**Kick-off: folding six-rotor carrier drone**

Our dealers sell to fire brigades and industrial inspection crews. These customers want a battery-powered six-rotor drone that lifts a serious payload, yet travels in an ordinary response vehicle. We plan for 300 a year.

**Flight**
- Payload 10 kg; take-off mass no more than 35 kg.
- At 35 kg: hover for 20 minutes with a fifth of the charge left, within 4.2 kW.
- Total thrust at least 1.8 times the weight at 35 kg, for gusts over a fire.
- Supply 44.4 V nominal, to suit the chargers that dealers already stock.

**Size**
- Rotor tips within a 2.6 m circle, the width of the launch platform.
- Folded, with nothing taken off except the batteries: within 1,100 x 700 x 900 mm. The batteries travel in their own case. Folding and battery changes need no tools.

**Payload interface (existing equipment)**
- Four M5 threads on 140 mm across by 120 mm fore and aft, facing down, centred under the aircraft.
- 10 A at supply voltage, and a signal pair.
- Payloads hang up to 380 mm below their mounting face and must clear the ground.

**Use**
- Steady rain, smoke and ash.
- A level landing at 1 m/s and 35 kg must leave no damage.
- A dealer must be able to change a damaged arm with hand tools.

**Making it**
We machine, cut and fold sheet, weld, print prototypes, assemble and flight-test in house. Regular suppliers cover moulding, casting, forging, extrusion, composites, rubber and foam, springs, heat treatment, coating and circuit boards.

Please come back with a layout, the load cases behind it, and a verdict on each point above.

**Design reasoning**

## What 35 kg asks of six rotors

- Hover: 35 × 9.81 = 343 N, or 57 N a rotor. I size each rotor for 115 N: 690 N in all.
- Energy: 4.2 kW at 44.4 V is 95 A. Twenty minutes with a fifth left needs 95 × 0.333 / 0.8 = 40 Ah.
- Landing: I estimate 1.32 kN up at each of two skids, to be confirmed by a drop test. That is 75 N per kg, so the payload pulls down with 750 N.

## Layout, tried against the limits

| Choice | Taken | Rejected |
|---|---|---|
| Rotor size | 756 mm propellers, axes on a 1,600 mm circle; neighbours clear by about 43 mm | 600 mm propellers: hover power rises with 1/diameter, by 26%, and leaves under 18 minutes |
| Fold | Arms swing down | Sideways: over 980 mm in both plan directions. Upward: motors over 1,000 mm above the ground, and thrust would open the hinge |
| Batteries | Four 11 Ah packs in parallel | Two 22 Ah packs: 282 / 2 = 141 A through a 90 A plug |
| Body | Box of plates, blocks and webs; the shell is a cover | Load-bearing shell: the battery hatch takes 204 x 330 mm out of its top |

## Arms that thrust holds open

The fold axis lies 240 mm from the centre and 24 mm below the tube's axis. Full thrust gives 115 N × 560 mm = 64 N m there, and presses the arm socket's end against its block. The latch carries only the arm's weight and, in a hard landing, its inertia.

The latch is a sprung upright bolt, pulled down 6 mm from under the belly. The arm's tongue presses it down as the arm is raised, so the arm latches by itself. The 5 mm tip sits in a 5.5 mm hole; this play lets a parked arm droop about 3 mm at the motor.

The 34 x 1.5 carbon tube sees 115 N × 496 mm = 57 N m at the socket's mouth; over 1,190 mm³ that is 48 MPa.

Four arms fold 93° into rubber jaws. The two side arms meet the landing gear at 75° and rest on pads there. Folded motors hang below the skids, so the aircraft must be lifted to fold and needs a cradle afterwards. The cradle must take the skids before any latch is pulled, so that nobody reaches under a hand-held aircraft, and must fit the folded limits.

## Direct-drive rotors

| | Needed | Available |
|---|---|---|
| Hover torque | 2 N m | 2.6 N m continuous |
| Full-thrust torque | 4 N m, 42 A at 0.095 N m/A | 4.5 N m at the 47 A limit |

A 100 rpm/V outrunner needs no reducer. Thrust passes from bell to shaft head, then through a cap into the lower of two sealed 12 x 24 x 6 bearings. Three rotors turn each way, to balance torque.

Blades fold on M4 screws held in plates above and below. A blade's 2 kN pull gives 2,000 / (2 × 8.8) = 114 MPa over the thread's stress area. The thick blade neck would shrink hollow in one shot, so it is moulded over a core of the same nylon.

## A box for arms and legs

The plates are 65 mm apart, so an arm loads them with 64 / 0.065 = 1 kN. A skid stands 157 mm outboard of its leg's top: 207 N m in a landing, or 3.2 kN in the plates.

A leg block's foot, 34 x 12 mm, sees 254 MPa. If the full moment reached the outer screw holes, where 25 mm of width is left, it would be 345 MPa; 7075 yields near 500. The 28 x 1.5 leg sees 1.32 kN × 136 mm = 180 N m at its socket, or 229 MPa.

## Materials and processes at 300 a year

| Pieces | Material | Process and what it asks |
|---|---|---|
| Shell; blades and cores | PA6-GF30 | Moulded; shell walls drafted 0.6° |
| Canopy, root covers | ASA | Moulded; the canopy lets satellite signals through |
| Belly plate, battery tray | Phenolic laminate | Routed; insulates beside live parts |
| Top and payload plates, webs, receiver bar | 6061 | Laser-cut flat; the two plates take clinch nuts |
| Arm and leg blocks, hub plates and bridges | 7075 | Milled; inside corners suit the cutters |
| Arm sockets | 6061 | Extruded, then milled |
| Pods, ribbed bases, leg sockets, tees | 6061 | Milled |
| Motor bases, bells | 6061 | Turned, then milled |
| Posts, masts, payload spacers, knobs, hinge strip | 6061 | Turned or sawn bar and tube |
| Shafts, latch bolts, hinge pins | 420 stainless | Turned, hardened, ground |
| Bearing spacers, caps, blade sleeves; hinge bushes | 303 stainless; bronze | Turned |
| Canopy keeper; latch springs | 304; 301 stainless | Laser-cut and bent; coiled |
| Buffers; lead bungs | EPDM | Pressed in a mould; die-cut |
| Seals; tube sleeves | Foam | Laser-cut; sawn |
| Thermal pads; board spacers | Silicone; acetal | Laser-cut; turned |
| Circuit boards | FR4 | Soldered |

Bought: carbon tubes, motor kits, bearings, packs, flight controller, receivers, radio, regulators, connectors, canopy hinges and plunger.

## Power past a moving hinge

Each pack has its own plug and 80 A fuse; at peak it gives 282 / 4 = 71 A. Each arm has a 60 A fuse, so a shorted arm does not cut off the other five.

Two power leads and a signal pair pass beside the latch and along the tube. Rubber bungs grip them at both ends of the tube. A bow inside the body holds 40 mm of slack for folding. The speed controller sits in the pod under its motor, and the motor plugs in as it is set down.

## Building and mending

Blocks go on the belly plate first, then electrics, webs and top plate. Legs and finished arms follow, then battery tray, shell, receivers, packs and canopy.

To change an arm, a dealer lifts out the packs, unscrews the tray, unplugs the flight controller on it and lifts both out through the hatch. Then he cuts one cable tie and unplugs the arm. Outside, two screws free the root cover; then a clip and the hinge pin come out.

## Verdicts

- **10 kg within 35 kg: not shown until the aircraft is weighed.** The mass budget gives 21.5 + 10 = 31.5 kg. A heavier piece-by-piece estimate gives 23.9 kg ready to fly and 33.9 kg laden, only 1.1 kg under the limit.
- **20 minutes: to be tested.** 44 Ah × 0.8 / 95 A = 22 minutes, if hover stays within 4.2 kW. A payload that draws its full 10 A brings this down to 20.1 minutes.
- **4.2 kW: to be tested**; there is no margin.
- **Thrust 1.8 times weight: to be tested.** The rotors are sized for 690 / 343 = 2.0; a thrust stand must show at least 103 N from each, also at the voltage of packs with a fifth left.
- **44.4 V: met**, with 12-cell packs.
- **2.6 m circle: met**, 2.36 m.
- **Folded size: met by the aircraft, not yet with its cradle**: about 1,000 x 610 x 820 mm with blades laid along the arms. The cradle may add 80 mm of height.
- **No tools for folding or batteries: met**; latches, straps, plugs and canopy work by hand.
- **Payload interface: met if the screws of existing payloads are the right length**: 140 x 120 mm, a 12 A socket with two signal poles, and 433 mm to the ground. That clears a 380 mm payload by 53 mm, of which the gear's give in a landing takes about 18 mm. The antenna hangs 113 mm from the centreline, so wide payloads must clear it. Long ones must clear the plate's own screw heads, 5 mm high and 110 mm fore and aft of the centre. Screws of existing payloads must reach at least 7 mm into the plate, to fill its nuts, and at most 13 mm, to clear the belly; this has to be checked.
- **Rain, smoke and ash: to be tested.** Bearings are sealed, controllers varnished and the canopy gasketed, but the belly has small gaps round the latches and its edge. The distribution board, 5 mm above the belly plate, must therefore be varnished too, which isn't specified yet.
- **1 m/s landing: not met until the belly plate and battery tray are shown to hold; the rest to be tested.** The gear has no stroke beyond its foam sleeves and the bending of its tubes. Under a payload too soft to support them, the payload plate's rails would reach 390 MPa at 3.04 mm, above 6061's yield. The plate is therefore 5 mm: 390 × (3.04 / 5)² = 144 MPa. The belly plate also bends hard round the tray posts; its stress there has to be worked out, as has that of the 2 mm tray under 10.4 × 75 = 780 N of packs. A skid sees 335 MPa landing level, and twice that on one end; these and the leg's 229 MPa must be checked against the tubes' bending strength before release.
- **Arm change: met**, with hand tools.
- **300 a year: not costed.**

Control after losing one rotor is not claimed; it needs its own flight tests. A fall could kill, so the flight controller is set to give up heading and land on the rotors left. These tests hold up the aircraft's release; if they don't show such a landing, it must not fly over people.

Not yet in the model that follows:
- Whatever the stresses in belly plate and battery tray ask for: this holds up their release.
- Varnish on the distribution board: needed before the rain test.
- Cradle: needed by the first delivery.

design.py (build123d, millimetres) builds the pieces and their assembly, and ends with product, the parts list, where each made piece names the folder of its shop programs. Its other words: bodies: what moves as one, the first standing still; joins: how the copies of a body hold; joints: a tree, each at 0 in the pose drawn; stops: copies that meet at the end of a range; springs: their two ends; cables: drawn only; order: each copy with the way it comes from, and how far; show: about six seconds of the product at work; bends: pressed aside as the other moves; carries: the load of its use; yearly: how many are made in a year; spec: the ratings, loads, sizes and flows of such a product; drives: what moves each axis; tools: tool points with their payload; balances: it walks, flies, swims or balances. Part 1 of 3:

FILE: design.py
"""Heavy-lift folding hexacopter. The nose points to -y; arm 1 points to +x, and the others follow anticlockwise."""

import functools
import math

from build123d import *


# Layout
ARMS = range(1, 7)
ARM_STEP = 60
ROTOR_R = 800
ARM_Z = 480
HINGE_R, HINGE_Z = 240, 456  # fold axis, low under the tube so that thrust shuts the hinge
AXIS_UP = ARM_Z - HINGE_Z
LEAD_IN = 0.5
SLIT = 1.6
CORNER, WIDE_CORNER = 3.3, 6  # inside radii that the cutters leave
CLEAR = {2.5: 2.9, 3: 3.4, 4: 4.5, 5: 5.5}
PITCH = {2.5: 0.45, 3: 0.5, 4: 0.7, 5: 0.8}

# Body
BODY_Z, DECK_Z = 446, 520
BODY_H = DECK_Z - BODY_Z
FACE_R, FACE_HALF, STEP_R, WAIST_R = 227.6, 41, 205, 188
SHELL_WALL, SHELL_DRAFT, SHELL_CORNER, SHELL_EDGE = 2.4, 0.6, 4, 1.2
HATCH = [(102, 125), (70, 165)]  # the packs and their tray lift out through it
COAMING_H, COAMING_WALL = 6, 2
NOTCH_HALF, NOTCH_Z = 18, 497
SHELL_PLAY, SHELL_HOLE, SHELL_WASHER = 1, 5.5, (14, 4.3, 1.2)  # the shell is a cover, free to shrink and swell round the frame
SHELL_SCREWS = [(x, y) for side in (-1, 1) for x, y in ((side * 120, -108), (side * 120, 108), (side * 56, 184))]  # under the canopy
BELLY_T, TRAY_T = 3, 2
FLOOR_Z = BODY_Z + BELLY_T

# Frame: a box of belly plate, six blocks, six webs and a top plate. An arm at full thrust pushes on the top plate with 1 kN, a leg in a hard landing with 3.2 kN
TOP_T, TOP_SIDE, TOP_END, TOP_LUG = 3.42, 183.5, 202, (223, 22)
TOP_Z = DECK_Z - SHELL_WALL - TOP_T
TOP_WINDOWS = [(140, 0, 44), (141, 45, 34), (131, 80, 24)]  # x, y and diameter
TOP_SINK, KEY_HOLE = 9, 9
TRUSS_R, TRUSS_L, TRUSS_T, TRUSS_RIM, TRUSS_BRACE = 176, 160, 2.28, 7, 5
TRUSS_H = TOP_Z - FLOOR_Z
TENONS, TENON_L, TENON_H, TENON_PLAY = (-66, 0, 66), 14, 2.8, 0.2

# Canopy: side profiles (y, z) from the foot of the chin to the foot of the tail
CANOPY_Z, CANOPY_WALL = 522.5, 2
CANOPY_ROWS = {
    65: [(-216, CANOPY_Z), (-243, 543), (-270, 566), (-279, 595), (-269, 611), (-222, 624), (-100, 642), (20, 658), (90, 653), (190, 625), (210, 600), (214, 565), (216, CANOPY_Z)],
    103: [(-153, CANOPY_Z), (-174, 542), (-197, 569), (-209, 596), (-201, 614), (-165, 626), (-80, 640), (22, 652), (85, 647), (165, 621), (190, 595), (194, 563), (196, CANOPY_Z)],
    130: [(-126, CANOPY_Z), (-127, 542), (-127, 562), (-126, 579), (-117, 595), (-85, 606), (-35, 614), (25, 619), (68, 616), (110, 602), (126, 584), (129, 560), (130, CANOPY_Z)],
}
CHEEK = [(-131, CANOPY_Z), (-130.5, 542), (-130, 562), (-128.5, 581), (-119, 598), (-86, 610), (-35, 618), (25, 622), (69, 619), (112, 605), (129, 585), (132, 560), (133, CANOPY_Z)]
CHEEK_FROM, CHEEK_X, CHEEK_RIM, CHEEK_ROUND, CHEEK_DRAFT = 114, 151, 11, 6, 1.5
BLISTER_AT, BLISTER = (146, 12, 512), (37, 87, 89)
GASKET_T, GASKET_OUT, GASKET_IN, HINGE_SEAL_T = 4, 1, 6, 1.5  # closed-cell foam, squeezed by a third
LID_HINGE_X, LID_HINGE_L, LID_LEAF, LID_LEAF_T, LID_KNUCKLE_R = 40, 40, 20, 1.5, 2.5
STRIP = (120, 10, 4)  # tapped strip inside the chin
LID_HOLES, LID_HOLE_AT = 26, 13
PLUNGER_UP, PLUNGER_THREAD, PLUNGER_PIN, PLUNGER_NOSE, PLUNGER_TRAVEL = 11.5, 10, 5, 10, 6
KEEPER_Y, KEEPER_L, KEEPER_LEG, KEEPER_T, KEEPER_HOLES, KEEPER_HOLE_AT, KEEPER_EYE = 204, 40, 20, 1.52, 26, 12, 5.5
KEEPER_H, KEEPER_BEND, RAMP_L, RAMP_ANGLE = 22.5, 1.6, 14, 30  # the ramp pushes the plunger back as the canopy shuts

# Corner block and latch, from the fold axis
BLOCK_HALF, LUG_R, FORK_HALF = 17, 7, 11
FOOT_X, FOOT_T = -75, 12  # a laden landing at 1 m/s puts 207 N m, or 250 MPa, on the foot over a leg
BLOCK_HOLES = [(x, y) for x in (-69, -45) for y in (-11.5, 11.5)]
DOWEL_XS, DOWEL_D, DOWEL_L, DOWEL_TIGHT, DOWEL_FREE, DOWEL_IN_LEG = (-70, -42), 4, 16, 3.98, 4.03, 4
TOP_SCREWS, TOP_THREAD = [(-25, y) for y in (-12.6, 12.6)], 10
COLUMN_X, STOP_X, STOP_TOP, HEAD_X, FORK_FLOOR = -35, -11, 37, -15.5, 7.5
BLOCK_TOP = TOP_Z - HINGE_Z
WAY_HALF, WAY_Z = 13, (5, 29)  # an XT60 plug passes beside the latch
GATE_HALF, GATE_Z = 8.2, 41.5
LATCH_X, LATCH_TRAVEL, LATCH_GUIDE, LATCH_ENTRY = -23, 6, 8, 8.2
BOLT_TIP, BOLT_BODY, BOLT_WAIST, BOLT_STEM = 5, 7.95, 6, 4.8
BOLT_TOP, BOLT_SHOULDER, BOLT_SEAT, BOLT_THREAD = 47.5, 41, 23, 8
KNOB_D, KNOB_NECK, KNOB_L, KNOB_RIM, KNOB_RELIEF = 14, 10, 12, 2.5, (4.1, 1.2)
SPRING_D, SPRING_WIRE, SPRING_FREE, SPRING_COILS = 7.9, 0.7, 27, 8
PIN_BORE, PIN_D, PIN_HEAD, PIN_HEAD_T, PIN_TAIL = 6, 5.96, 9, 1.5, 2.2
CLIP_AT, CLIP_GROOVE, CLIP_T = 2 * BLOCK_HALF + 0.1, 5, 0.7  # DIN 6799
SPRING_Z = WAY_Z[0] + CLIP_T  # the spring stands on a clip; with the clip drawn out, and at the side arms the leg off, the latch drops out underneath
SPRING_L = BOLT_SEAT - SPRING_Z
BUSH_BORE, BUSH_D, BUSH_L, BUSH_FLANGE, BUSH_FLANGE_T, BUSH_SEAT = 8, 8.04, 7, 11, 1.4, 9.5
BUSH_HOLE = PIN_BORE + 0.03  # closes to size when pressed in
FOLD = 93
HORN_BACK, HORN_LOW, HORN_LEAN, CHANNEL_HALF, CHANNEL_TOP = -14, -31, 8, 13, -9
BUFFER_H, JAW_TIP, JAW_GRIP, JAW_LEAD = 12, 4.5, 0.3, 1.5  # 90 Shore A, 25 from the axis: it takes the 7 J of a dropped arm, and its jaws hold the folded one with 4 N m

# Arm socket, from the fold axis
SLEEVE_D, SLEEVE_BORE, SLEEVE_WAY, SLEEVE_END = 39, 34.05, 30, 64
KEEL_HALF, KEEL_WAIST, PINCH_AT, PINCH_LOW = 10, 1.5, (56, 0.5), -4
TONGUE_HALF, TONGUE_TIP, TONGUE_Z, TONGUE_HOLE, SPINE_Z = 6, -33, (42, 48), 5.5, 43  # the tongue's flat underside lands on the latch bolt and presses it down as the arm is raised
SAW_D = 50
SOCKET_SAW = (46, -16)
PEG_X, PEG_D = 60, 2.5  # two screws hold the cover and clock the tube

# Root cover, from the fold axis: (x, half width, top)
COVER_ROWS = [(STOP_X, 22.5, 61), (37, 22.5, 61), (50, 21, 45.5), (68, 21, 45.5)]
COVER_WALL, COVER_END, COVER_LOW, COLLAR_LOW, COVER_DRAFT = 1.5, 66.8, -10, -4.5, 1

# Arm tube
TUBE_D, TUBE_WALL, TUBE_FROM, TUBE_TO = 34, 1.5, 236, 804
TUBE_L = TUBE_TO - TUBE_FROM
PEG_PLAY = 0.1

# An arm's leads. Plus, minus and the signal pair: diameter, colour, place in the bungs, lane in the tie, and height beside the latch
LEADS = [(4.5, "red", (7, -6), 1, 20), (4.5, "black", (-7, -6), -3.5, 15), (2.5, "white", (0, 7), 4.5, 24)]
LEAD_Y = 9
BUNG_XS, BUNG_D, BUNG_T, BUNG_SLIT = (HINGE_R + 30, ROTOR_R - 16), 31.6, 5, 1
TIE_OUT, TIE_BASE, TIE_EYE, TIE_BAND = 47, (14, 14, 4), (11.9, 4.7), (3.6, 1.1)  # from the outlet

# Motor pod, from where the arm axis meets the rotor axis
POD_BACK, POD_FRONT, POD_HALF, POD_WIDE, POD_SPLIT, SEAT_Z = -44, 35, 20, 24, 0.35, 29
WING_BACK, WING_HALF, WING_T, NOSE_X, NOSE_T = -27, 35, 5, 30.5, 7
GUARD_R, GUARD_T, GUARD_TOP, FIN_HALF = 49, 3, 46, 5
GUSSETS, GUSSET_T, MIDDLE_T = (-10.5, 0, 10.5), 3, 4.6
GUSSET_HEEL, GUSSET_FOOT, GUSSET_TOP = 36.5, 43, 47  # reach under the base, at the split and under the seat
NOSE_LUG_X, NOSE_LUG_Z = 51, (10.5, 20)
FLUTES, FLUTE_W = (-15.35, -5.65, 5.65, 15.35), 6.35
BAY_X, BAY_HALF, BAY_Z, WELL_X, WELL_HALF = (-38, 33), 18, 19, (0, 32), 16.5
BASE_R, BASE_END_R, RIB_T, RIB_XS, BOSS_T, PEG_SEAT = 19.8, 23.2, 3, (-21, 17), 8, 23
CLAMP_XS, CLAMP_Y, CLAMP_GRIP, CLAMP_NOTCH, CLAMP_THREAD = (-40, -2), 20.5, 5, 6.6, 8
TROUGH_END, TROUGH_R = 32, 6.35
POD_SEAL_FROM, POD_SEAL_W, POD_SEAL_T, DRAIN_X, DRAIN_D = 0.5, 2.7, 1, 9, 2.5  # closed-cell foam, squeezed by 30%
MOTOR_HOLES = [(x, y) for x in (-20, 20) for y in (-29, 29)]
ESC_X, ESC_HALF, ESC_T, ESC_THREAD, PAD_T = (-37, 32), 17, 1.6, 4.7, 0.5
ESC_HOLES = [(x, y) for x in (-33, -4) for y in (-13.5, 13.5)]
ESC_SUPPLY, ESC_SIGNAL, WIRE_HOLE = [(28.8, 11), (28.8, -11)], (29.5, 0), 2.6
PHASES = [(-33, y) for y in (-7, 0, 7)]
PHASE_SOCKET, PHASE_NOSE, PHASE_FLANGE, PHASE_DEPTH, PHASE_PLAY = (21, 7.6, 7.4), (19, 5.6), (22, 8.6, 2), 6, 0.2  # the motor plugs in as it is set down

# Motor, from the pod's seat
MOTOR_D, MOTOR_H = 88, 36
FLANGE_D, FLANGE_T, WEB_T, RIM_T, SPOKE_W, SCUPPER_W = 87, 6, 2, 2, 9, 8
COLLAR_D, NECK_D, NECK_TOP, BEARING_LAND = 36, 31.95, 28.5, 21
BEARING_BORE, BEARING_D, BEARING_W, BEARING_RING = 12, 24, 6, 15.8  # 6901-2RS
BEARING_SEAT = BEARING_D - 0.01
BEARING_ZS = (6, NECK_TOP - BEARING_W)
SPACER_L = BEARING_ZS[1] - BEARING_ZS[0] - BEARING_W
STATOR_D, STATOR_BORE, STATOR_Z, STACK, SLOTS, COIL_R, COIL_OVER = 81, 32, 8.5, 20, 36, (29, 39), 2
RING_Z, RING_BORE, MAGNET_BORE, MAGNET_Z = (7, 30.5), 85, 81.8, (9, 27.5)
BELL_SPIGOT, BELL_BORE, BELL_LOW, BELL_T, BELL_BOSS, BELL_BOSS_Z, BELL_HOLE = 84.95, 82, 27.7, 2, 41, 30, 11.97
VENTS, VENT_Z, VENT_H, VENT_CUTTER, VENT_PATH, VENT_ARC = 8, 31.5, 2.5, 16, 48.5, 21
SHAFT_LOW, SHAFT_HEAD, SHAFT_HEAD_T, SHAFT_THREAD = 7.5, 15.95, 3, 9
SHOULDER_D, CAP_T, CAP_SPIGOT = 15.5, 3, 1

# Propeller hub, from the top of the bell
PIVOT_X, HUB_W, HUB_BULGE, HUB_SCREW_X = 35, 18, 21, 15.5
HUB_PLATE_T, HUB_GAP, BRIDGE_T, BRIDGE_BOSS, BRIDGE_EDGE = 6, 10, 5, 14, 1.5
HUB_HOLE, HUB_PILOT, HUB_PILOT_DEPTH, HUB_SINK, PIVOT_SINK, SINK_D = 9, 16, 3.3, 7, 0.3, 8
HUB_TOP = HUB_PLATE_T + HUB_GAP + BRIDGE_T
BLADE_BORE, BLADE_SLEEVE, SLEEVE_HOLE, WASHER_D, WASHER_T = 8.2, 8, 4.1, 16, 0.5
WAVES, WAVE_BORE, WAVE_T, WAVE_FREE, WAVE_GAP = 3, 8.4, 0.2, 1.25, 0.7  # 110 N/mm: 60 N, which gives 200 N mm of friction on nylon against the blade's own 105

# Blade, from its pivot: (x, leading edge y and z, trailing edge y and z, thickness)
ROOT_R, ROOT_L, ROOT_T, ROOT_BULGE = 11.5, 10, HUB_GAP - 2 * WASHER_T - WAVE_GAP, 0.6
HEEL, HEEL_ANGLE, HEEL_R = 15, 35, 5  # the heel meets the hub's boss before the trailing edge can meet the motor
BLADE_ROWS = [(ROOT_L, ROOT_R, 0, -HEEL, 0, ROOT_T), (19, 12.3, 0, -15.3, 0, 8.2), (28, 15, 2.5, -21, -4.5, 7.4), (40, 18.5, 6, -32, -13.5, 6), (55, 21.5, 7, -39, -19, 5), (75, 23.5, 5, -42, -19, 4.6), (105, 24.5, 2.5, -42, -17.5, 4.4),
              (145, 25, -0.5, -38, -16, 4.2), (195, 23.5, -3.5, -32, -14.5, 3.7), (255, 19.5, -6.5, -25, -13, 3), (305, 13.5, -8.5, -21, -13, 2.4), (332, 8.5, -10, -18.5, -13, 2), (343, -1, -11, -18, -13, 1.7)]
CAMBER, TRAILING_T, NOSE_SHARE, TAIL_SHARE = 0.035, 0.9, 0.04, 0.003
NECK_L = 40  # the solid root blends into the aerofoil over this length
CORE_SKIN, CORE_THIN, CORE_END, CORE_BOSS, CORE_TAPER = 2.1, 1.4, 55, 12, (0.1, 0.38)  # one shot this thick would shrink hollow: the blade is moulded over a core of the same nylon

# Landing gear; the fittings are drawn with z up the leg
SKID_X, SKID_D, SKID_L, SKID_WALL = 342, 17, 400, 1.5
FOAM_D, FOAM_BORE, FOAM_L = 30, 16, 100
SKID_Z = FOAM_D / 2
LEG_D, LEG_WALL, SPLAY = 28, 1.5, 20
LEG_SPAN = (BODY_Z - SKID_Z) / math.cos(math.radians(SPLAY))
LEG_TOP_X = SKID_X - LEG_SPAN * math.sin(math.radians(SPLAY))
BARREL_D, BARREL_BORE = 33, 28.05
EAR_OUT, EAR_HALF, EAR_H, EAR_SCREW, EAR_SEAT = 25, 7, 11, 20.5, 5
LEG_SOCKET_L, LEG_SOCKET_FLOOR, LEG_THREAD = 60, 17, 8.2
TEE_TOP, TEE_FLOOR, TEE_R, TEE_HALF, TEE_SHOULDER, TEE_BORE = 44, 15, 11, 18, 11, 17.1
LEG_SAW_OUT, LEG_SAW_IN = 36, 12
REST_D, REST_T = 10, 3  # a folded side arm lies on this pad
LEG_L = LEG_SPAN - LEG_SOCKET_FLOOR - TEE_FLOOR

# Inside the body
POSTS, POST_D, POST_L = [(x, y) for x in (-70, 70) for y in (-110, 110)], 10, 20
TRAY_Z = FLOOR_Z + POST_L
STOP_L, STOP_WALL, STOP_FOAM = 110, 2, (15, 9.5)  # padded posts hold both tiers of packs fore and aft
TRAY_HALF, TRAY_BACK, TRAY_NOSE, TRAY_WAY = 99, 118, (48, -158), 24
PACK, PACK_GAP = (90, 205, 68), 0.5
STRAP_X, STRAP_YS, STRAP_W, STRAP_T = PACK[0] + PACK_GAP / 2, (-60, 60), 25, 1.5
PAYLOAD_HOLES, PAYLOAD_T, PAYLOAD_DROP, PAYLOAD_RAIL = [(x, y) for x in (-70, 70) for y in (-60, 60)], 5, 8, 22  # a laden landing at 1 m/s puts 144 MPa on the rails
CLINCH = {4: (5.4, 7.9), 5: (6.4, 8.7)}  # self-clinching nuts: hole and body
PDB_HALF, PDB_Y, PDB_T, PDB_LIFT, SPACER_D = 55, (-60, 160), 2, 5, 6
PDB_Z = FLOOR_Z + PDB_LIFT
PDB_HOLES = [(side * x, y) for side in (-1, 1) for x, y in ((50, -55), (50, 70), (30, 154))]
OUTLET_X, OUTLET_YS, INLETS = 41, (-34, 0, 34), [(x, 143) for x in (-45, 45, -15, 15)]  # a finger fits between two battery plugs
SIGNAL_SIDE, REGULATOR_HEADER_X, PAYLOAD_HEADER_Y = 13, 32, 85
XT60_PINS, XT90_PINS = (7.2, 2.7), (10.9, 5)  # pitch and hole
XT60, XT90 = (15.5, 8.2, 16), (21, 10.5, 20)  # housing width, thickness and length
PLUG_GRIP = 0.02
FC, FC_Y, FC_EAR = (66, 44, 16), -135, 2
DAMPER_D, DAMPER_WAIST, DAMPER_H, DAMPER_STUD = 10, 7, 12, 7  # gel: the controller floats at 22 Hz or less, under the rotors' 43 Hz
FC_HOLES = [(x, y) for x in (-40, 40) for y in (-15, 15)]
MODULE, MODULE_HOLES = (30, 50, 14), 40
REGULATORS, RADIO = [(-85, -72), (85, -72)], (-85, 72)
PAYLOAD_SOCKET, ANTENNA, ARMING_SWITCH, STATUS_LIGHT = (113, PAYLOAD_HEADER_Y), (-113, 85), (38, 196), (-38, 196)
PANEL_THREAD, PANEL_HEAD, PANEL_IN, ANTENNA_THREAD, ANTENNA_D, ANTENNA_L = 12, 16, 16, 6, 9, 85
MASTS, MAST_L, BAR = [(-56, -184), (56, -184)], 78, (126, 18, TRUSS_T)  # both compasses stand at the nose, 290 from the battery leads, and above the packs
GNSS_X, GNSS_D, GNSS_H, GNSS_HOLES, GNSS_THREAD = 25, 44, 14, 20, 7


def polar(angle, r, side=0):
    """The point r out along a ray and side to its left."""
    c, s = math.cos(math.radians(angle)), math.sin(math.radians(angle))
    return r * c - side * s, r * s + side * c


def slope(angle):
    return math.tan(math.radians(angle))


def outline(points, radius=0):
    """A face through corners (x, y) or (x, y, radius)."""
    corners, edges = [], []
    for before, here, after in zip(points[-1:] + points[:-1], points, points[1:] + points[:1]):
        p, r = Vector(here[:2]), here[2] if len(here) > 2 else radius
        a, b = (Vector(before[:2]) - p).normalized(), (Vector(after[:2]) - p).normalized()
        half = math.acos(max(-1, min(1, a.dot(b)))) / 2
        run = r / math.tan(half)
        corners.append((p + a * run, p + (a + b).normalized() * (r / math.sin(half) - r) if r else None, p + b * run))
    for (start, mid, end), following in zip(corners, corners[1:] + corners[:1]):
        if mid is not None:
            edges.append(Edge.make_three_point_arc(start, mid, end))
        if (following[0] - end).length > 1e-6:
            edges.append(Edge.make_line(end, following[0]))
    face = Face(Wire(edges))
    return face if face.normal_at().Z > 0 else -face


def inset(points, by):
    """An anticlockwise polygon with every side moved inward."""
    moved = []
    for before, here, after in zip(points[-1:] + points[:-1], points, points[1:] + points[:1]):
        a, b = (Vector(here[:2]) - Vector(before[:2])).normalized(), (Vector(after[:2]) - Vector(here[:2])).normalized()
        shift = Vector(-a.Y - b.Y, a.X + b.X) * (by / (1 + a.dot(b)))
        moved.append((here[0] + shift.X, here[1] + shift.Y, *here[2:]))
    return moved


def both_sides(points):
    """Points on the +x side, followed by their mirror images."""
    return points + [(-p[0], *p[1:]) for p in reversed(points)]


def both_flanks(points):
    """Points on the -y side, followed by their mirror images."""
    return points + [(p[0], -p[1], *p[2:]) for p in reversed(points)]


def drafted(points, radius, z0, z1, angle):
    """A prism that has the given outline at z1 and is wider at z0 by the draft."""
    wide = inset(points, -abs(z1 - z0) * slope(angle))
    return Solid.make_loft([Pos(0, 0, z) * outline(p, radius).outer_wire() for p, z in ((wide, z0), (points, z1))], ruled=True)


def turned(profile):
    """A solid of revolution about z from its half section (radius, z)."""
    with BuildPart() as part:
        with BuildSketch(Plane.XZ):
            add(outline(profile))
        revolve(axis=Axis.Z)
    return part.part


def tube(d, bore, length):
    with BuildPart() as part:
        with BuildSketch():
            Circle(d / 2)
            Circle(bore / 2, mode=Mode.SUBTRACT)
        extrude(amount=length)
    return part.part


def drilled(at, along, d, depth):
    """The room of a plain hole."""
    return Solid.make_cylinder(d / 2, depth, Plane(at, z_dir=along))


def tapped(at, along, d, depth):
    """The room of a blind tapped hole: the thread, and the drilled run-out under it."""
    return drilled(at, along, d, depth).fuse(drilled(at, along, d - PITCH[d], depth + 3 * PITCH[d]))


def lead_in(at, along, d):
    """The room of the chamfer at a bore's mouth."""
    return Solid.make_cone(d / 2 + LEAD_IN, d / 2 - LEAD_IN, 2 * LEAD_IN, Plane(at, z_dir=along))


BOTTOM = (Align.CENTER, Align.CENTER, Align.MIN)
TOP = (Align.CENTER, Align.CENTER, Align.MAX)
UP, DOWN = (0, 0, 1), (0, 0, -1)


# ---------------------------------------------------------------- body

def body_plan():
    """Six corner faces; straight walls at nose and tail, waisted walls at the sides."""
    half = [polar(-60, FACE_R, -FACE_HALF)]
    for angle in (-60, 0):
        half += [polar(angle, FACE_R, FACE_HALF), polar(angle, STEP_R, FACE_HALF), polar(angle + 30, WAIST_R), polar(angle + 60, STEP_R, -FACE_HALF), polar(angle + 60, FACE_R, -FACE_HALF)]
    return both_sides(half + [polar(60, FACE_R, FACE_HALF)])


def hatch_plan():
    return both_sides([(x, -y) for x, y in reversed(HATCH)] + HATCH)


def arm_angle(arm):
    return (arm - 1) * ARM_STEP


@functools.cache
def shell_outside():
    with BuildPart() as part:
        add(drafted(body_plan(), SHELL_CORNER, 0, BODY_H, SHELL_DRAFT))
        fillet(part.edges().group_by(Axis.Z)[-1], SHELL_EDGE)
        add(drafted(inset(hatch_plan(), -COAMING_WALL), 12, BODY_H, BODY_H + COAMING_H, 1))
        add(drafted(hatch_plan(), 10, BODY_H - SHELL_WALL, BODY_H + COAMING_H, 1), mode=Mode.SUBTRACT)
    return part.part


def shell_holes():
    """Drilled holes: (point on the outer face, direction, diameter)."""
    small = keeper_holes() + [(p.position.X, p.position.Y) for p in leaf_holes(0)]
    return [((x, y, BODY_H), DOWN, CLEAR[3]) for x, y in small] + [((x, y, BODY_H), DOWN, SHELL_HOLE) for x, y in SHELL_SCREWS + MASTS]


@functools.cache
def shell_moulding():
    with BuildPart() as notch:
        with BuildSketch(Plane.YZ.offset(FACE_R - 2 * SHELL_WALL)):
            add(arch(NOTCH_HALF, NOTCH_Z - BODY_Z + NOTCH_HALF, -1))
        extrude(amount=4 * SHELL_WALL)
    with BuildPart() as part:
        add(shell_outside())
        add(drafted(inset(body_plan(), SHELL_WALL), SHELL_CORNER - 1, -1, BODY_H - SHELL_WALL, SHELL_DRAFT), mode=Mode.SUBTRACT)
        with PolarLocations(0, len(ARMS)):
            add(notch.part, mode=Mode.SUBTRACT)
    return part.part


def make_body_shell():
    with BuildPart() as part:
        add(shell_moulding())
        add([drilled(Vector(at) - Vector(along), along, d, SHELL_WALL + 2) for at, along, d in shell_holes()], mode=Mode.SUBTRACT)
    return part.part


def belly_plan():
    return inset(body_plan(), SHELL_WALL + SHELL_PLAY - (BODY_H - SHELL_WALL - BELLY_T) * slope(SHELL_DRAFT))


def at_blocks(points):
    """Points given from the fold axis, at all six corners."""
    return [polar(arm_angle(k), HINGE_R + x, y) for k in ARMS for x, y in points]


def belly_holes():
    """Centres of the holes, by diameter."""
    modules = [(x, y + end * MODULE_HOLES / 2) for x, y in [*REGULATORS, RADIO] for end in (-1, 1)]
    return {
        CLEAR[3]: PDB_HOLES + modules,
        DOWEL_D: at_blocks([(x, 0) for x in DOWEL_XS]),
        CLEAR[4]: at_blocks(BLOCK_HOLES),
        CLEAR[5]: POSTS,
        ANTENNA_THREAD + 0.2: [ANTENNA],
        KNOB_NECK + 1: at_blocks([(LATCH_X, 0)]),
        PANEL_THREAD + 0.2: [PAYLOAD_SOCKET, ARMING_SWITCH, STATUS_LIGHT],
    }


def side_place(arm):
    """The middle of the web that follows an arm, x along the web."""
    return Rot(0, 0, arm_angle(arm) + ARM_STEP / 2 - 90) * Pos(0, TRUSS_R)


@functools.cache
def mortises(relieved=False):
    """The slots for the webs' tenons; routed ones have a relief at each corner."""
    length, width = TENON_L + TENON_PLAY, TRUSS_T + TENON_PLAY
    with BuildSketch() as slots:
        with Locations(*[side_place(k) * Pos(x, 0) for k in ARMS for x in TENONS]):
            Rectangle(length, width)
            if relieved:
                with GridLocations(length - width, 0, 2, 1):
                    SlotCenterToCenter(width, width, rotation=90)
    return slots.sketch


def make_belly_plate():
    with BuildPart() as part:
        with BuildSketch():
            add(outline(belly_plan(), SHELL_CORNER))
            for d, centres in belly_holes().items():
                with Locations(*centres):
                    Circle(d / 2, mode=Mode.SUBTRACT)
            add(mortises(relieved=True), mode=Mode.SUBTRACT)
        extrude(amount=BELLY_T)
    return part.part


def top_plan():
    """A lug over each block, and straight sides between them."""
    reach, half = TOP_LUG
    root = (TOP_SIDE - half / 2) / math.cos(math.radians(ARM_STEP / 2))
    lug = lambda angle: [polar(angle, root, -half), polar(angle, reach, -half), polar(angle, reach, half), polar(angle, root, half)]
    return both_sides(lug(-ARM_STEP)[1:] + lug(0) + lug(ARM_STEP)[:-1])


@functools.cache
def top_blank():
    # A straight key reaches the outer block screws through the small holes, and the keeper's nuts lie in two more
    with BuildPart() as part:
        with BuildSketch():
            add(outline(top_plan(), SHELL_CORNER))
            Rectangle(2 * FACE_R, 2 * TOP_END, mode=Mode.INTERSECT)
            add(outline(inset(hatch_plan(), -COAMING_WALL), 12), mode=Mode.SUBTRACT)
            for x, y, d in TOP_WINDOWS:
                with Locations(*sorted({(i * x, j * y) for i in (-1, 1) for j in (-1, 1)})):
                    Circle(d / 2, mode=Mode.SUBTRACT)
            with Locations(*at_blocks(BLOCK_HOLES[2:]), *keeper_holes()):
                Circle(KEY_HOLE / 2, mode=Mode.SUBTRACT)
            add(mortises(), mode=Mode.SUBTRACT)
        extrude(amount=TOP_T)
    return part.part


def make_top_plate():
    with BuildPart() as part:
        add(top_blank())
        with Locations(*[(x, y, TOP_T) for x, y in at_blocks(TOP_SCREWS)]):
            CounterSinkHole(CLEAR[4] / 2, TOP_SINK / 2, counter_sink_angle=90)
        with Locations(*SHELL_SCREWS, *MASTS):
            Hole(CLINCH[4][0] / 2)
    return part.part


def make_side_web():
    """Two crosses in a frame: it carries the shear from block to block, and its tenons stand in both plates."""
    bay, high = TRUSS_L / 2 - TRUSS_RIM, TRUSS_H - 2 * TRUSS_RIM
    with BuildSketch() as windows:
        Rectangle(2 * bay, high)
        with GridLocations(bay, 0, 2, 1):
            for side in (-1, 1):
                Rectangle(TRUSS_L, TRUSS_BRACE, rotation=side * math.degrees(math.atan2(high, bay)), mode=Mode.SUBTRACT)
        fillet(windows.vertices(), 2)
    with BuildPart() as part:
        with BuildSketch():
            RectangleRounded(TRUSS_L, TRUSS_H, 1)
            with Locations(*[(x, 0) for x in TENONS]):
                RectangleRounded(TENON_L, TRUSS_H + 2 * TENON_H, 1)
            add(windows.sketch, mode=Mode.SUBTRACT)
        extrude(amount=TRUSS_T)
    return part.part


def make_battery_tray():
    with BuildPart() as part:
        with BuildSketch():
            add(outline(both_sides([TRAY_NOSE, (TRAY_NOSE[0], -TRAY_BACK), (TRAY_HALF, -TRAY_BACK), (TRAY_HALF, TRAY_BACK)]), 8))
            with Locations(*[(side * (STRAP_X + 1), y) for side in (-1, 1) for y in STRAP_YS]):
                SlotCenterToCenter(STRAP_W + 1, 4.4, rotation=90, mode=Mode.SUBTRACT)
            with GridLocations(PACK[0], 0, 2, 1):
                RectangleRounded(60, 70, 10, mode=Mode.SUBTRACT)
            with Locations((0, FC_Y)):
                Circle(TRAY_WAY / 2, mode=Mode.SUBTRACT)
            with Locations(*[(x, y + FC_Y) for x, y in FC_HOLES]):
                Circle(CLEAR[3] / 2, mode=Mode.SUBTRACT)
            with Locations(*POSTS):
                Circle(CLEAR[5] / 2, mode=Mode.SUBTRACT)
        extrude(amount=TRAY_T)
    return part.part


def payload_blank():
    width, length = (2 * reach + PAYLOAD_RAIL for reach in POSTS[-1])
    with BuildPart() as part:
        with BuildSketch():
            RectangleRounded(width, length, 10)
            RectangleRounded(width - 2 * PAYLOAD_RAIL, length - 2 * PAYLOAD_RAIL, 20, mode=Mode.SUBTRACT)
            with Locations(*POSTS):
                Circle(CLEAR[5] / 2, mode=Mode.SUBTRACT)
        extrude(amount=PAYLOAD_T)
    return part.part


def make_payload_plate():
    with BuildPart() as part:
        add(payload_blank())
        with Locations(*PAYLOAD_HOLES):
            Hole(CLINCH[5][0] / 2)
    return part.part


def make_tray_post():
    return tube(POST_D, 5, POST_L)


def make_payload_spacer():
    return tube(POST_D, CLEAR[5], PAYLOAD_DROP)


def make_board_spacer():
    return tube(SPACER_D, CLEAR[3], PDB_LIFT)


def make_pack_post():
    return tube(POST_D, POST_D - 2 * STOP_WALL, STOP_L)


def make_post_sleeve():
    return tube(*STOP_FOAM, STOP_L)


def make_mast():
    return tube(POST_D, POST_D - 2 * STOP_WALL, MAST_L)


def receiver_holes():
    return [(side * GNSS_X + end * GNSS_HOLES / 2, 0) for side in (-1, 1) for end in (-1, 1)]


def make_receiver_bar():
    """Two screws clock each compass on it."""
    with BuildPart() as part:
        with BuildSketch():
            RectangleRounded(*BAR[:2], 5)
            with Locations(*[(x, 0) for x, _ in MASTS]):
                Circle(CLEAR[4] / 2, mode=Mode.SUBTRACT)
            with Locations(*receiver_holes()):
                Circle(CLEAR[3] / 2, mode=Mode.SUBTRACT)
        extrude(amount=BAR[2])
    return part.part


def make_distribution_board():
    with BuildPart() as part:
        with BuildSketch():
            add(outline(both_sides([(PDB_HALF, PDB_Y[0]), (PDB_HALF, PDB_Y[1])]), 4))
            with Locations(*PDB_HOLES):
                Circle(1.6, mode=Mode.SUBTRACT)
            for centres, (pitch, hole) in (([(side * OUTLET_X, y) for side in (-1, 1) for y in OUTLET_YS], XT60_PINS), (INLETS, XT90_PINS)):
                with Locations(*centres), GridLocations(0, pitch, 1, 2):
                    Circle(hole / 2, mode=Mode.SUBTRACT)
        extrude(amount=PDB_T)
    return part.part


# ---------------------------------------------------------------- canopy

def canopy_section(points, x, by=0, below=0, lean=0):
    """A profile at x, moved inward by `by`: straight chin, curved roof, straight tail. It reaches `below` under the rim, and leans inward with height."""
    flat = [Vector(p) for p in points]
    ways = [(flat[min(i + 1, len(flat) - 1)] - p).normalized() + (p - flat[max(i - 1, 0)]).normalized() if 0 < i < len(flat) - 1 else None for i, p in enumerate(flat)]
    ways[0] = ways[1] = flat[1] - flat[0]
    ways[-1] = ways[-2] = flat[-1] - flat[-2]
    ways = [w.normalized() for w in ways]
    moved = [p + Vector(w.Y, -w.X) * by for p, w in zip(flat, ways)]
    for end in (0, -1):
        moved[end] += ways[end] * ((CANOPY_Z - below - moved[end].Y) / ways[end].Y)
    spots = [Vector(x - (p.Y - CANOPY_Z) * slope(lean), p.X, p.Y - CANOPY_Z) for p in moved]
    steps = [(b - a).length for a, b in zip(spots[1:-2], spots[2:-1])]
    pace = [steps[0], *(2 * a * b / (a + b) for a, b in zip(steps, steps[1:])), steps[-1]]
    tangents = [Vector(-w.Y * slope(lean), w.X, w.Y) * s for w, s in zip(ways[1:-1], pace)]
    roof = Edge.make_spline(spots[1:-1], tangents, parameters=list(range(len(spots) - 2)), scale=False)
    return Wire([Edge.make_line(spots[0], spots[1]), roof, Edge.make_line(spots[-2], spots[-1]), Edge.make_line(spots[-1], spots[0])])


@functools.cache
def canopy_body(wall=0):
    """The solid canopy, or with a wall the room in it; both reach under the rim."""
    below = 3 + wall
    creases = [(x - 0.6 * wall, points) for x, points in CANOPY_ROWS.items()]
    hull = Solid.make_loft([canopy_section(points, side * x, wall, below) for side in (-1, 1) for x, points in creases[::side]], ruled=True)
    rim = [(CHEEK_X - CHEEK_RIM + (CHEEK_RIM - wall) * math.sin(t), CHEEK_ROUND - (CHEEK_ROUND - wall) * math.cos(t)) for t in (math.radians(a) for a in (0, 20, 40, 60, 80))]
    rows = [canopy_section(CHEEK, x, by, below + 1, CHEEK_DRAFT) for x, by in [(CHEEK_FROM - wall, wall), *rim]]
    blister = Solid.make_sphere(1).rotate(Axis.Y, 90).transform_geometry(Matrix([[(BLISTER[i] - wall) * (i == j) for j in range(3)] + [BLISTER_AT[i] - CANOPY_Z * (i == 2)] for i in range(3)]))
    with BuildPart() as side:
        add(Solid.make_loft(rows[:2], ruled=True))
        add(Solid.make_loft(rows[1:]))
        add(blister)
    with BuildPart() as part:
        add(hull)
        add(side.part)
        add(side.part.mirror(Plane.YZ))
    return part.part


@functools.cache
def canopy_moulding():
    with BuildPart() as part:
        add(canopy_body())
        split(bisect_by=Plane.XY)
        add(canopy_body(CANOPY_WALL), mode=Mode.SUBTRACT)
    return part.part


def canopy_holes():
    """Drilled holes: (point on the outer face, direction, diameter)."""
    places = [(p, CLEAR[3]) for p in leaf_holes(1)] + [(plunger_place(), PLUNGER_THREAD + 0.2)]
    return [(tuple(p.position - Vector(0, 0, CANOPY_Z)), tuple(-Plane(p).z_dir), d) for p, d in places]


def make_canopy():
    with BuildPart() as part:
        add(canopy_moulding())
        add([drilled(Vector(at) - Vector(along), along, d, CANOPY_WALL + 2) for at, along, d in canopy_holes()], mode=Mode.SUBTRACT)
    return part.part


def gasket_plan():
    """The canopy's footprint."""
    (x1, band), (x2, facet), _ = CANOPY_ROWS.items()
    side = CHEEK_X - 1.5
    blister = [(BLISTER_AT[0] + BLISTER[0] * math.cos(t), BLISTER_AT[1] + BLISTER[1] * math.sin(t)) for t in (math.radians(a) for a in range(-60, 61, 15))]
    return both_sides([(x1, band[0][0]), (x2, facet[0][0]), (125, CHEEK[0][0]), (side - 6, CHEEK[0][0]), (side, CHEEK[0][0] + 8), (side, BLISTER_AT[1] - BLISTER[1]), *blister,
                       (side, BLISTER_AT[1] + BLISTER[1]), (side, CHEEK[-1][0] - 8), (side - 6, CHEEK[-1][0]), (129, CHEEK[-1][0]), (x2, facet[-1][0]), (x1, band[-1][0])])


def make_gasket():
    """A ring under the canopy's rim that goes round behind the two hinge leaves."""
    hinges, notch = [(x, lid_hinge()[0][0]) for x in (-LID_HINGE_X, LID_HINGE_X)], (LID_HINGE_L + 0.2, 2 * LID_LEAF + 2)
    with BuildSketch() as opening:
        add(outline(inset(gasket_plan(), GASKET_IN), 3))
        with Locations(*hinges):
            RectangleRounded(*(side + 2 * GASKET_IN for side in notch), GASKET_IN, mode=Mode.SUBTRACT)
    with BuildPart() as part:
        with BuildSketch():
            add(outline(inset(gasket_plan(), -GASKET_OUT), 4))
            add(opening.sketch, mode=Mode.SUBTRACT)
            with Locations(*hinges):
                RectangleRounded(*notch, 1, mode=Mode.SUBTRACT)
        extrude(amount=GASKET_T)
    return part.part


def make_hinge_seal():
    """Closes the ring of the gasket over a hinge leaf."""
    with BuildPart() as part:
        with BuildSketch():
            RectangleRounded(LID_HINGE_L, GASKET_IN, 0.5, align=(Align.CENTER, Align.MIN))
        extrude(amount=HINGE_SEAL_T)
    return part.part


def lid_hinge():
    """The canopy's hinge axis (y, z), hidden under the nose, and the directions in which its two leaves run along the deck and the chin."""
    foot, knee = (Vector(p) for p in CANOPY_ROWS[65][:2])
    chin = (knee - foot).normalized()
    on_chin = foot + Vector(-chin.Y, chin.X) * LID_KNUCKLE_R
    axis = on_chin + chin * ((DECK_Z + LID_KNUCKLE_R - on_chin.Y) / chin.Y)
    return (axis.X, axis.Y), (Vector(1, 0), chin)


def leaf_places(leaf):
    """Leaf 0 lies on the deck, leaf 1 under the chin: origin on the axis, y along the leaf, z away from what it lies on."""
    (y, z), ways = lid_hinge()
    return [Plane((x, y, z), x_dir=(1, 0, 0), z_dir=(0, -ways[leaf].Y, ways[leaf].X)).location for x in (-LID_HINGE_X, LID_HINGE_X)]


def leaf_holes(leaf):
    return [p * Pos(x, LID_HOLE_AT, -LID_KNUCKLE_R) for p in leaf_places(leaf) for x in (-LID_HOLES / 2, LID_HOLES / 2)]


def make_hinge_leaf(leaf):
    """Leaf 0 has the outer knuckles and the pin, leaf 1 the middle knuckle."""
    third = LID_HINGE_L / 3
    with BuildPart() as part:
        with BuildSketch(Plane.YZ):
            Circle(LID_KNUCKLE_R)
            with Locations((0, -LID_KNUCKLE_R)):
                Rectangle(LID_LEAF, LID_LEAF_T, align=Align.MIN)
        extrude(amount=LID_HINGE_L / 2, both=True)
        with Locations(*([(-third, 0, 0), (third, 0, 0)] if leaf else [(0, 0, 0)])):
            Box(third + 0.2, 2 * LID_KNUCKLE_R + 0.6, 2 * LID_KNUCKLE_R + 0.6, mode=Mode.SUBTRACT)
        Cylinder(LID_KNUCKLE_R - LID_LEAF_T + 0.03 * leaf, LID_HINGE_L, rotation=(0, 90, 0), mode=Mode.SUBTRACT if leaf else Mode.ADD)
        with Locations(*[(x, LID_HOLE_AT, 0) for x in (-LID_HOLES / 2, LID_HOLES / 2)]):
            Hole(CLEAR[3] / 2)
    return part.part


def plunger_place():
    """On the outside of the canopy's tail, z outward."""
    knee, foot = (Vector(0, *p) for p in CANOPY_ROWS[65][-2:])
    up = (knee - foot).normalized()
    return Plane(foot + up * PLUNGER_UP, x_dir=(1, 0, 0), z_dir=(0, up.Z, -up.Y)).location


def make_plunger_body():
    with BuildPart() as part:
        with BuildSketch():
            RegularPolygon(6, 6, major_radius=False)
        extrude(amount=5)
        Cylinder(PLUNGER_THREAD / 2, PLUNGER_NOSE, align=TOP)
        Hole(PLUNGER_PIN / 2 + 0.02)
    return part.part


def make_plunger_pin():
    r, tip = PLUNGER_PIN / 2, -PLUNGER_NOSE - PLUNGER_TRAVEL
    return turned([(0, tip), (r - 0.5, tip), (r, tip + 0.5), (r, 5), (5, 5), (5, 11), (9, 13), (9, 17, 2), (0, 17)])


def keeper_holes():
    return [(x, KEEPER_Y - KEEPER_HOLE_AT) for x in (-KEEPER_HOLES / 2, KEEPER_HOLES / 2)]


def keeper_eye():
    """Height of the plunger's hole."""
    place = Plane(plunger_place())
    return place.origin.Z - DECK_Z - place.z_dir.Z * (place.origin.Y - KEEPER_Y + KEEPER_T / 2)


def strip_holes():
    return [side * LID_HINGE_X + step * LID_HOLES / 2 for side in (-1, 1) for step in (-1, 1)]


def make_hinge_strip():
    with BuildPart() as part:
        Box(*STRIP, align=TOP)
        with Locations(*[(x, 0) for x in strip_holes()]):
            Hole(1.5)
    return part.part


def make_canopy_keeper():
    t, inner, outer = KEEPER_T, KEEPER_BEND, KEEPER_BEND + KEEPER_T
    tip = [(y, KEEPER_H + z) for y, z in (polar(90 - RAMP_ANGLE, RAMP_L, side) for side in (-t, 0))]
    with BuildPart() as part:
        with BuildSketch(Plane.YZ):
            add(outline([(0, 0, outer), (KEEPER_LEG, 0), (KEEPER_LEG, t), (t, t, inner), (t, KEEPER_H - t * slope(RAMP_ANGLE / 2), inner), *tip, (0, KEEPER_H, outer)]))
        extrude(amount=KEEPER_L / 2, both=True)
        with Locations(*[(x, KEEPER_Y - y, KEEPER_T) for x, y in keeper_holes()]):
            Hole(CLEAR[3] / 2)
        add(drilled((0, 0, keeper_eye()), (0, 1, 0), KEEPER_EYE, KEEPER_T), mode=Mode.SUBTRACT)
    return part.part


# ---------------------------------------------------------------- arm root

def block_profile(horn):
    foot = FOOT_T - LUG_R
    front = lambda z: LUG_R / math.cos(math.radians(HORN_LEAN)) + z * slope(HORN_LEAN)
    lug = [(HORN_BACK, -LUG_R), (HORN_BACK, HORN_LOW, 3), (front(HORN_LOW), HORN_LOW, 3), (front(LUG_R), LUG_R, LUG_R)] if horn else [(LUG_R, -LUG_R, LUG_R), (LUG_R, LUG_R, LUG_R)]
    return [(FOOT_X, -LUG_R), *lug, (STOP_X, LUG_R, WIDE_CORNER), (STOP_X, STOP_TOP), (HEAD_X, STOP_TOP + 6, WIDE_CORNER), (HEAD_X, BLOCK_TOP, 1), (COLUMN_X, BLOCK_TOP, 1), (COLUMN_X, foot, WIDE_CORNER), (FOOT_X, foot)]


def way_section():
    return outline(both_sides([(WAY_HALF, z) for z in WAY_Z]), WIDE_CORNER)


def channel_section():
    return outline(both_sides([(CHANNEL_HALF, HORN_LOW - 2 * WIDE_CORNER), (CHANNEL_HALF, CHANNEL_TOP)]), WIDE_CORNER)


def hinge_block(horn):
    with BuildPart() as part:
        with BuildSketch(Plane.XZ):
            add(outline(block_profile(horn)))
        extrude(amount=BLOCK_HALF, both=True)
        # the fork, and under it the channel for the buffer
        with BuildSketch(Plane.YZ.offset(-FORK_FLOOR)):
            Rectangle(2 * FORK_HALF, 4 * LUG_R)
            add(channel_section())
        extrude(amount=3 * LUG_R, mode=Mode.SUBTRACT)
        # the way for the leads, and the gate for the socket's tongue
        with BuildSketch(Plane.YZ.offset(LUG_R)):
            add(way_section())
            with Locations((0, GATE_Z)):
                Rectangle(2 * GATE_HALF, BLOCK_TOP, align=(Align.CENTER, Align.MIN))
        extrude(amount=FOOT_X, mode=Mode.SUBTRACT)
        add(drilled((0, -BLOCK_HALF, 0), (0, 1, 0), PIN_BORE, 2 * BLOCK_HALF), mode=Mode.SUBTRACT)
        add([lead_in((0, side * BLOCK_HALF, 0), (0, -side, 0), PIN_BORE) for side in (-1, 1)], mode=Mode.SUBTRACT)
        add(drilled((LATCH_X, 0, GATE_Z), DOWN, LATCH_GUIDE, GATE_Z - WAY_Z[1] + 1), mode=Mode.SUBTRACT)
        add(drilled((LATCH_X, 0, -LUG_R), UP, LATCH_ENTRY, LUG_R + WAY_Z[0]), mode=Mode.SUBTRACT)
        add([tapped((x, y, BLOCK_TOP), DOWN, 4, TOP_THREAD) for x, y in TOP_SCREWS], mode=Mode.SUBTRACT)
        with Locations(*BLOCK_HOLES):
            Hole(CLEAR[4] / 2)
        with Locations(*[(x, 0) for x in DOWEL_XS]):
            Hole(DOWEL_TIGHT / 2)
    return part.part


def make_corner_block():
    # The horn under the fork carries the buffer for the folded arm
    return hinge_block(horn=True)


def make_leg_block():
    """The side arms fold onto the skids' tees, and need no horn."""
    return hinge_block(horn=False)


def make_fold_buffer():
    """A pad square to the folded arm, and two jaws that grip its keel."""
    half = KEEL_HALF - JAW_GRIP
    with BuildPart() as part:
        with BuildSketch(Plane.XY.offset(HORN_LOW)):
            add(outline(both_flanks([(-FORK_FLOOR, -CHANNEL_HALF), (JAW_TIP, -CHANNEL_HALF, 0.5), (JAW_TIP, -half - JAW_LEAD / 2, 0.5), (JAW_TIP - JAW_LEAD, -half), (JAW_TIP - JAW_LEAD, 1 - half)])))
        extrude(amount=BUFFER_H)
        with Locations(Rot(0, FOLD, 0) * Pos(0, 0, KEEL_WAIST)):
            Box(2 * SLEEVE_END, 2 * half, SLEEVE_D, align=BOTTOM, mode=Mode.SUBTRACT)
    return part.part


def bolt_profile():
    end, waist = -LUG_R - BOLT_THREAD, SPRING_Z + LATCH_TRAVEL
    return [(0, end), (1.5, end), (2, end + 0.5), (2, -LUG_R), (BOLT_STEM / 2, -LUG_R), (BOLT_STEM / 2, waist), (BOLT_WAIST / 2, waist), (BOLT_WAIST / 2, BOLT_SEAT), (BOLT_BODY / 2, BOLT_SEAT),
            (BOLT_BODY / 2, BOLT_SHOULDER - 0.5), (BOLT_BODY / 2 - 0.5, BOLT_SHOULDER), (BOLT_TIP / 2, BOLT_SHOULDER), (BOLT_TIP / 2, BOLT_TOP - 1.5), (BOLT_TIP / 2 - 1.5, BOLT_TOP), (0, BOLT_TOP)]


def make_latch_bolt():
    return turned(bolt_profile())


def knob_profile():
    bore, depth = KNOB_RELIEF
    return [(2, -KNOB_L), (KNOB_D / 2 - 0.5, -KNOB_L), (KNOB_D / 2, 0.5 - KNOB_L), (KNOB_D / 2, KNOB_RIM - KNOB_L - 0.5), (KNOB_D / 2 - 0.5, KNOB_RIM - KNOB_L), (KNOB_NECK / 2, KNOB_RIM - KNOB_L),
            (KNOB_NECK / 2, 0), (bore / 2, 0), (bore / 2, -depth), (2, -depth)]


def make_latch_knob():
    return turned(knob_profile())


def make_latch_spring():
    return tube(SPRING_D, SPRING_D - 2 * SPRING_WIRE, SPRING_L)

def pin_profile():
    r, end = PIN_D / 2, CLIP_AT + PIN_TAIL
    return [(0, -PIN_HEAD_T), (PIN_HEAD / 2, -PIN_HEAD_T), (PIN_HEAD / 2, 0), (r, 0), (r, CLIP_AT), (CLIP_GROOVE / 2, CLIP_AT), (CLIP_GROOVE / 2, CLIP_AT + 0.8), (r, CLIP_AT + 0.8), (r, end - 0.4), (r - 0.4, end), (0, end)]


def make_hinge_pin():
    return turned(pin_profile())


def bush_profile():
    return [(BUSH_HOLE / 2, -BUSH_FLANGE_T), (BUSH_FLANGE / 2, -BUSH_FLANGE_T), (BUSH_FLANGE / 2, 0), (BUSH_D / 2, 0), (BUSH_D / 2, BUSH_L - 0.6), (BUSH_D / 2 - 0.3, BUSH_L), (BUSH_HOLE / 2, BUSH_L)]


def make_hinge_bush():
    return turned(bush_profile())


@functools.cache
def socket_section():
    """The extruded profile: a ring with a keel under it and a spine on top."""
    with BuildSketch() as section:
        with Locations((0, AXIS_UP)):
            Circle(SLEEVE_D / 2)
            Rectangle(2 * KEEL_HALF, AXIS_UP + FORK_FLOOR + 1, align=(Align.CENTER, Align.MAX))
            Rectangle(2 * TONGUE_HALF, TONGUE_Z[1] - AXIS_UP, align=(Align.CENTER, Align.MIN))
            Circle(SLEEVE_WAY / 2, mode=Mode.SUBTRACT)
    return section.sketch


def socket_profile():
    low, high = TONGUE_Z
    return [(-LUG_R, -LUG_R, LUG_R), (LUG_R * slope(22.5), -LUG_R, LUG_R), (LUG_R * math.sqrt(2) + KEEL_WAIST, KEEL_WAIST, WIDE_CORNER), (43, KEEL_WAIST, WIDE_CORNER), (49, PINCH_LOW, 2), (SLEEVE_END, PINCH_LOW, 2),
            (SLEEVE_END, SPINE_Z), (18, SPINE_Z, WIDE_CORNER), (6, high, WIDE_CORNER), (TONGUE_TIP, high, 3), (TONGUE_TIP, low, 0.5), (STOP_X, low, CORNER), (STOP_X, 16), (-LUG_R, 5, WIDE_CORNER)]


def make_arm_socket():
    with BuildPart() as part:
        with BuildSketch(Plane.YZ.offset(TONGUE_TIP)):
            add(socket_section())
        extrude(amount=SLEEVE_END - TONGUE_TIP)
        with BuildSketch(Plane.XZ):
            add(outline(socket_profile()))
        extrude(amount=SLEEVE_D, both=True, mode=Mode.INTERSECT)
        add(drilled((TUBE_FROM - HINGE_R, 0, AXIS_UP), (1, 0, 0), SLEEVE_BORE, TUBE_L), mode=Mode.SUBTRACT)
        add(lead_in((SLEEVE_END, 0, AXIS_UP), (-1, 0, 0), SLEEVE_BORE), mode=Mode.SUBTRACT)
        add(drilled((LATCH_X, 0, TONGUE_Z[1]), DOWN, TONGUE_HOLE, 8), mode=Mode.SUBTRACT)
        with BuildSketch(Plane.XZ):
            Circle(BUSH_BORE / 2)
            with Locations(PINCH_AT):
                Circle(2)
            with Locations((PEG_X, AXIS_UP)):
                Circle(PEG_D / 2)
        extrude(amount=SLEEVE_D, both=True, mode=Mode.SUBTRACT)
        add([drilled((0, side * BUSH_SEAT, 0), (0, side, 0), BUSH_FLANGE + 1, 1) for side in (-1, 1)], mode=Mode.SUBTRACT)
        # the pinch clamp
        add(drilled((PINCH_AT[0], 0, PINCH_AT[1]), (0, 1, 0), CLEAR[4], KEEL_HALF), mode=Mode.SUBTRACT)
        with BuildSketch(Plane.XZ):
            with Locations((SOCKET_SAW[0] + SAW_D / 2, SOCKET_SAW[1])):
                SlotCenterToCenter(SAW_D, SAW_D)
        extrude(amount=SLIT / 2, both=True, mode=Mode.SUBTRACT)
    return part.part


def arch(half, top, low):
    """A round-topped outline whose sides spread by the covers' draft."""
    lean = math.radians(COVER_DRAFT)
    y, z = half * math.cos(lean), top - half + half * math.sin(lean)
    foot = y + (z - low) * math.tan(lean)
    return Face(Wire([Edge.make_line((foot, low), (y, z)), Edge.make_three_point_arc((y, z), (0, top), (-y, z)), Edge.make_line((-y, z), (-foot, low)), Edge.make_line((-foot, low), (foot, low))]))


def cover_side(wall=0):
    """The cover seen from the side, or with a wall the room in it."""
    top, end = COVER_ROWS[0][2] + 1, COVER_END - wall
    lean = (end - (top - COLLAR_LOW) * slope(COVER_DRAFT), top)
    if wall:
        return [(STOP_X - 1, COVER_LOW - 1), (end + (COLLAR_LOW - COVER_LOW + 1) * slope(COVER_DRAFT), COVER_LOW - 1), lean, (STOP_X - 1, top)]
    return [(STOP_X, -2), (STOP_X + 7, COVER_LOW), (COVER_ROWS[1][0] + 3, COVER_LOW), (COVER_ROWS[2][0] + 3, COLLAR_LOW), (end, COLLAR_LOW), lean, (STOP_X + 1.2, top)]


@functools.cache
def cover_body(wall=0):
    rows = [(x - 2 if i == 0 else x - wall * 0.45, half - wall, top - wall) for i, (x, half, top) in enumerate(COVER_ROWS)]
    with BuildPart() as part:
        add(Solid.make_loft([Plane.YZ.offset(x) * arch(half, top, COVER_LOW - 2).outer_wire() for x, half, top in rows], ruled=True))
        with BuildSketch(Plane.XZ):
            add(outline(cover_side(wall)))
        extrude(amount=SLEEVE_D, both=True, mode=Mode.INTERSECT)
    return part.part


@functools.cache
def cover_moulding():
    with BuildPart() as part:
        add(cover_body())
        add(cover_body(COVER_WALL), mode=Mode.SUBTRACT)
        with BuildSketch(Plane.YZ.offset(SLEEVE_END - 2)):
            add(arch(TUBE_D / 2 + 0.3, AXIS_UP + TUBE_D / 2 + 0.3, COVER_LOW))
        extrude(amount=6, mode=Mode.SUBTRACT)
    return part.part


def make_root_cover():
    with BuildPart() as part:
        add(cover_moulding())
        with BuildSketch(Plane.XZ):
            with Locations((PEG_X, AXIS_UP)):
                Circle(CLEAR[PEG_D] / 2)
        extrude(amount=SLEEVE_D, both=True, mode=Mode.SUBTRACT)
    return part.part


def tube_pegs():
    """The locating holes at the root and at the pod: distance along the tube, direction into it, diameter."""
    root, pod = HINGE_R + PEG_X - TUBE_FROM, ROTOR_R + CLAMP_XS[1] - TUBE_FROM
    return [(root, (0, side, 0), PEG_D + PEG_PLAY) for side in (-1, 1)] + [(pod, UP, 3 + PEG_PLAY)]


def make_arm_tube():
    with BuildPart() as part:
        with BuildSketch(Plane.YZ):
            Circle(TUBE_D / 2)
            Circle(TUBE_D / 2 - TUBE_WALL, mode=Mode.SUBTRACT)
        extrude(amount=TUBE_L)
        add([drilled((x, 0, 0), -Vector(along), d, TUBE_D) for x, along, d in tube_pegs()], mode=Mode.SUBTRACT)
    return part.part


def make_lead_bung():
    """One grips the leads at each end of the tube. They are laid into it through the slits."""
    with BuildPart() as part:
        with BuildSketch():
            Circle(BUNG_D / 2)
            for d, _, (y, z), *_ in LEADS:
                with Locations(Pos(-z, y) * Rot(0, 0, math.degrees(math.atan2(y, -z)))):
                    Circle(d / 2, mode=Mode.SUBTRACT)
                    Rectangle(BUNG_D, BUNG_SLIT, align=(Align.MIN, Align.CENTER), mode=Mode.SUBTRACT)
        extrude(amount=BUNG_T)
    return part.part


# ---------------------------------------------------------------- pod

def nose_plan(reach, middle):
    """The -y half of the pod's nose with its three gussets."""
    side, half = GUSSETS[0], GUSSET_T / 2
    return [(POD_FRONT, side - half, CORNER), (reach, side - half), (reach, side + half), (POD_FRONT, side + half, CORNER), (POD_FRONT, -MIDDLE_T / 2, CORNER), (middle, -MIDDLE_T / 2)]


def pod_plan():
    back, front = CLAMP_XS
    half = BOSS_T / 2
    return both_flanks([(POD_BACK, -POD_WIDE, 2), (back + half + 1, -POD_WIDE, 1), (back + half + 5, -POD_HALF, CORNER), (front - half - 4, -POD_HALF, CORNER), (front - half, -POD_WIDE, 1), (front + half, -POD_WIDE, 1),
                        (front + half + 4, -POD_HALF, CORNER), (POD_FRONT, -POD_HALF, 2), *nose_plan(GUSSET_TOP, NOSE_LUG_X)])


def clamp_holes():
    return [(x, side * CLAMP_Y) for x in CLAMP_XS for side in (-1, 1)]


@functools.cache
def deck_plan():
    """The motor's seat: a tab for the fin, two wings for the screws and a round nose."""
    with BuildSketch() as plan:
        Circle(GUARD_R)
        Rectangle(-POD_BACK, 2 * POD_WIDE, align=(Align.MAX, Align.CENTER))
        add(outline(both_flanks([(-GUARD_R - 1, -FIN_HALF), (POD_BACK, -FIN_HALF, CORNER), (POD_BACK, -POD_WIDE, 2), (WING_BACK, -POD_WIDE, CORNER), (WING_BACK, -WING_HALF, 5), (GUARD_R + 1, -WING_HALF)])), mode=Mode.INTERSECT)
    return plan.sketch


@functools.cache
def guard_plan():
    """The guard outside the motor and the fin inside it."""
    with BuildSketch() as plan:
        Rectangle(GUARD_R + 2, 2 * GUARD_R, align=(Align.MIN, Align.CENTER))
        Rectangle(GUARD_R + 2, 2 * FIN_HALF, align=(Align.MAX, Align.CENTER))
        Circle(GUARD_R - GUARD_T, mode=Mode.SUBTRACT)
    return plan.sketch


def wing_relief():
    """What is taken from under the wings."""
    return both_flanks([(-GUARD_R - 8, -WING_HALF - 8), (NOSE_X, -WING_HALF - 8), (NOSE_X, -POD_HALF, CORNER), (CLAMP_XS[1], -POD_HALF)])
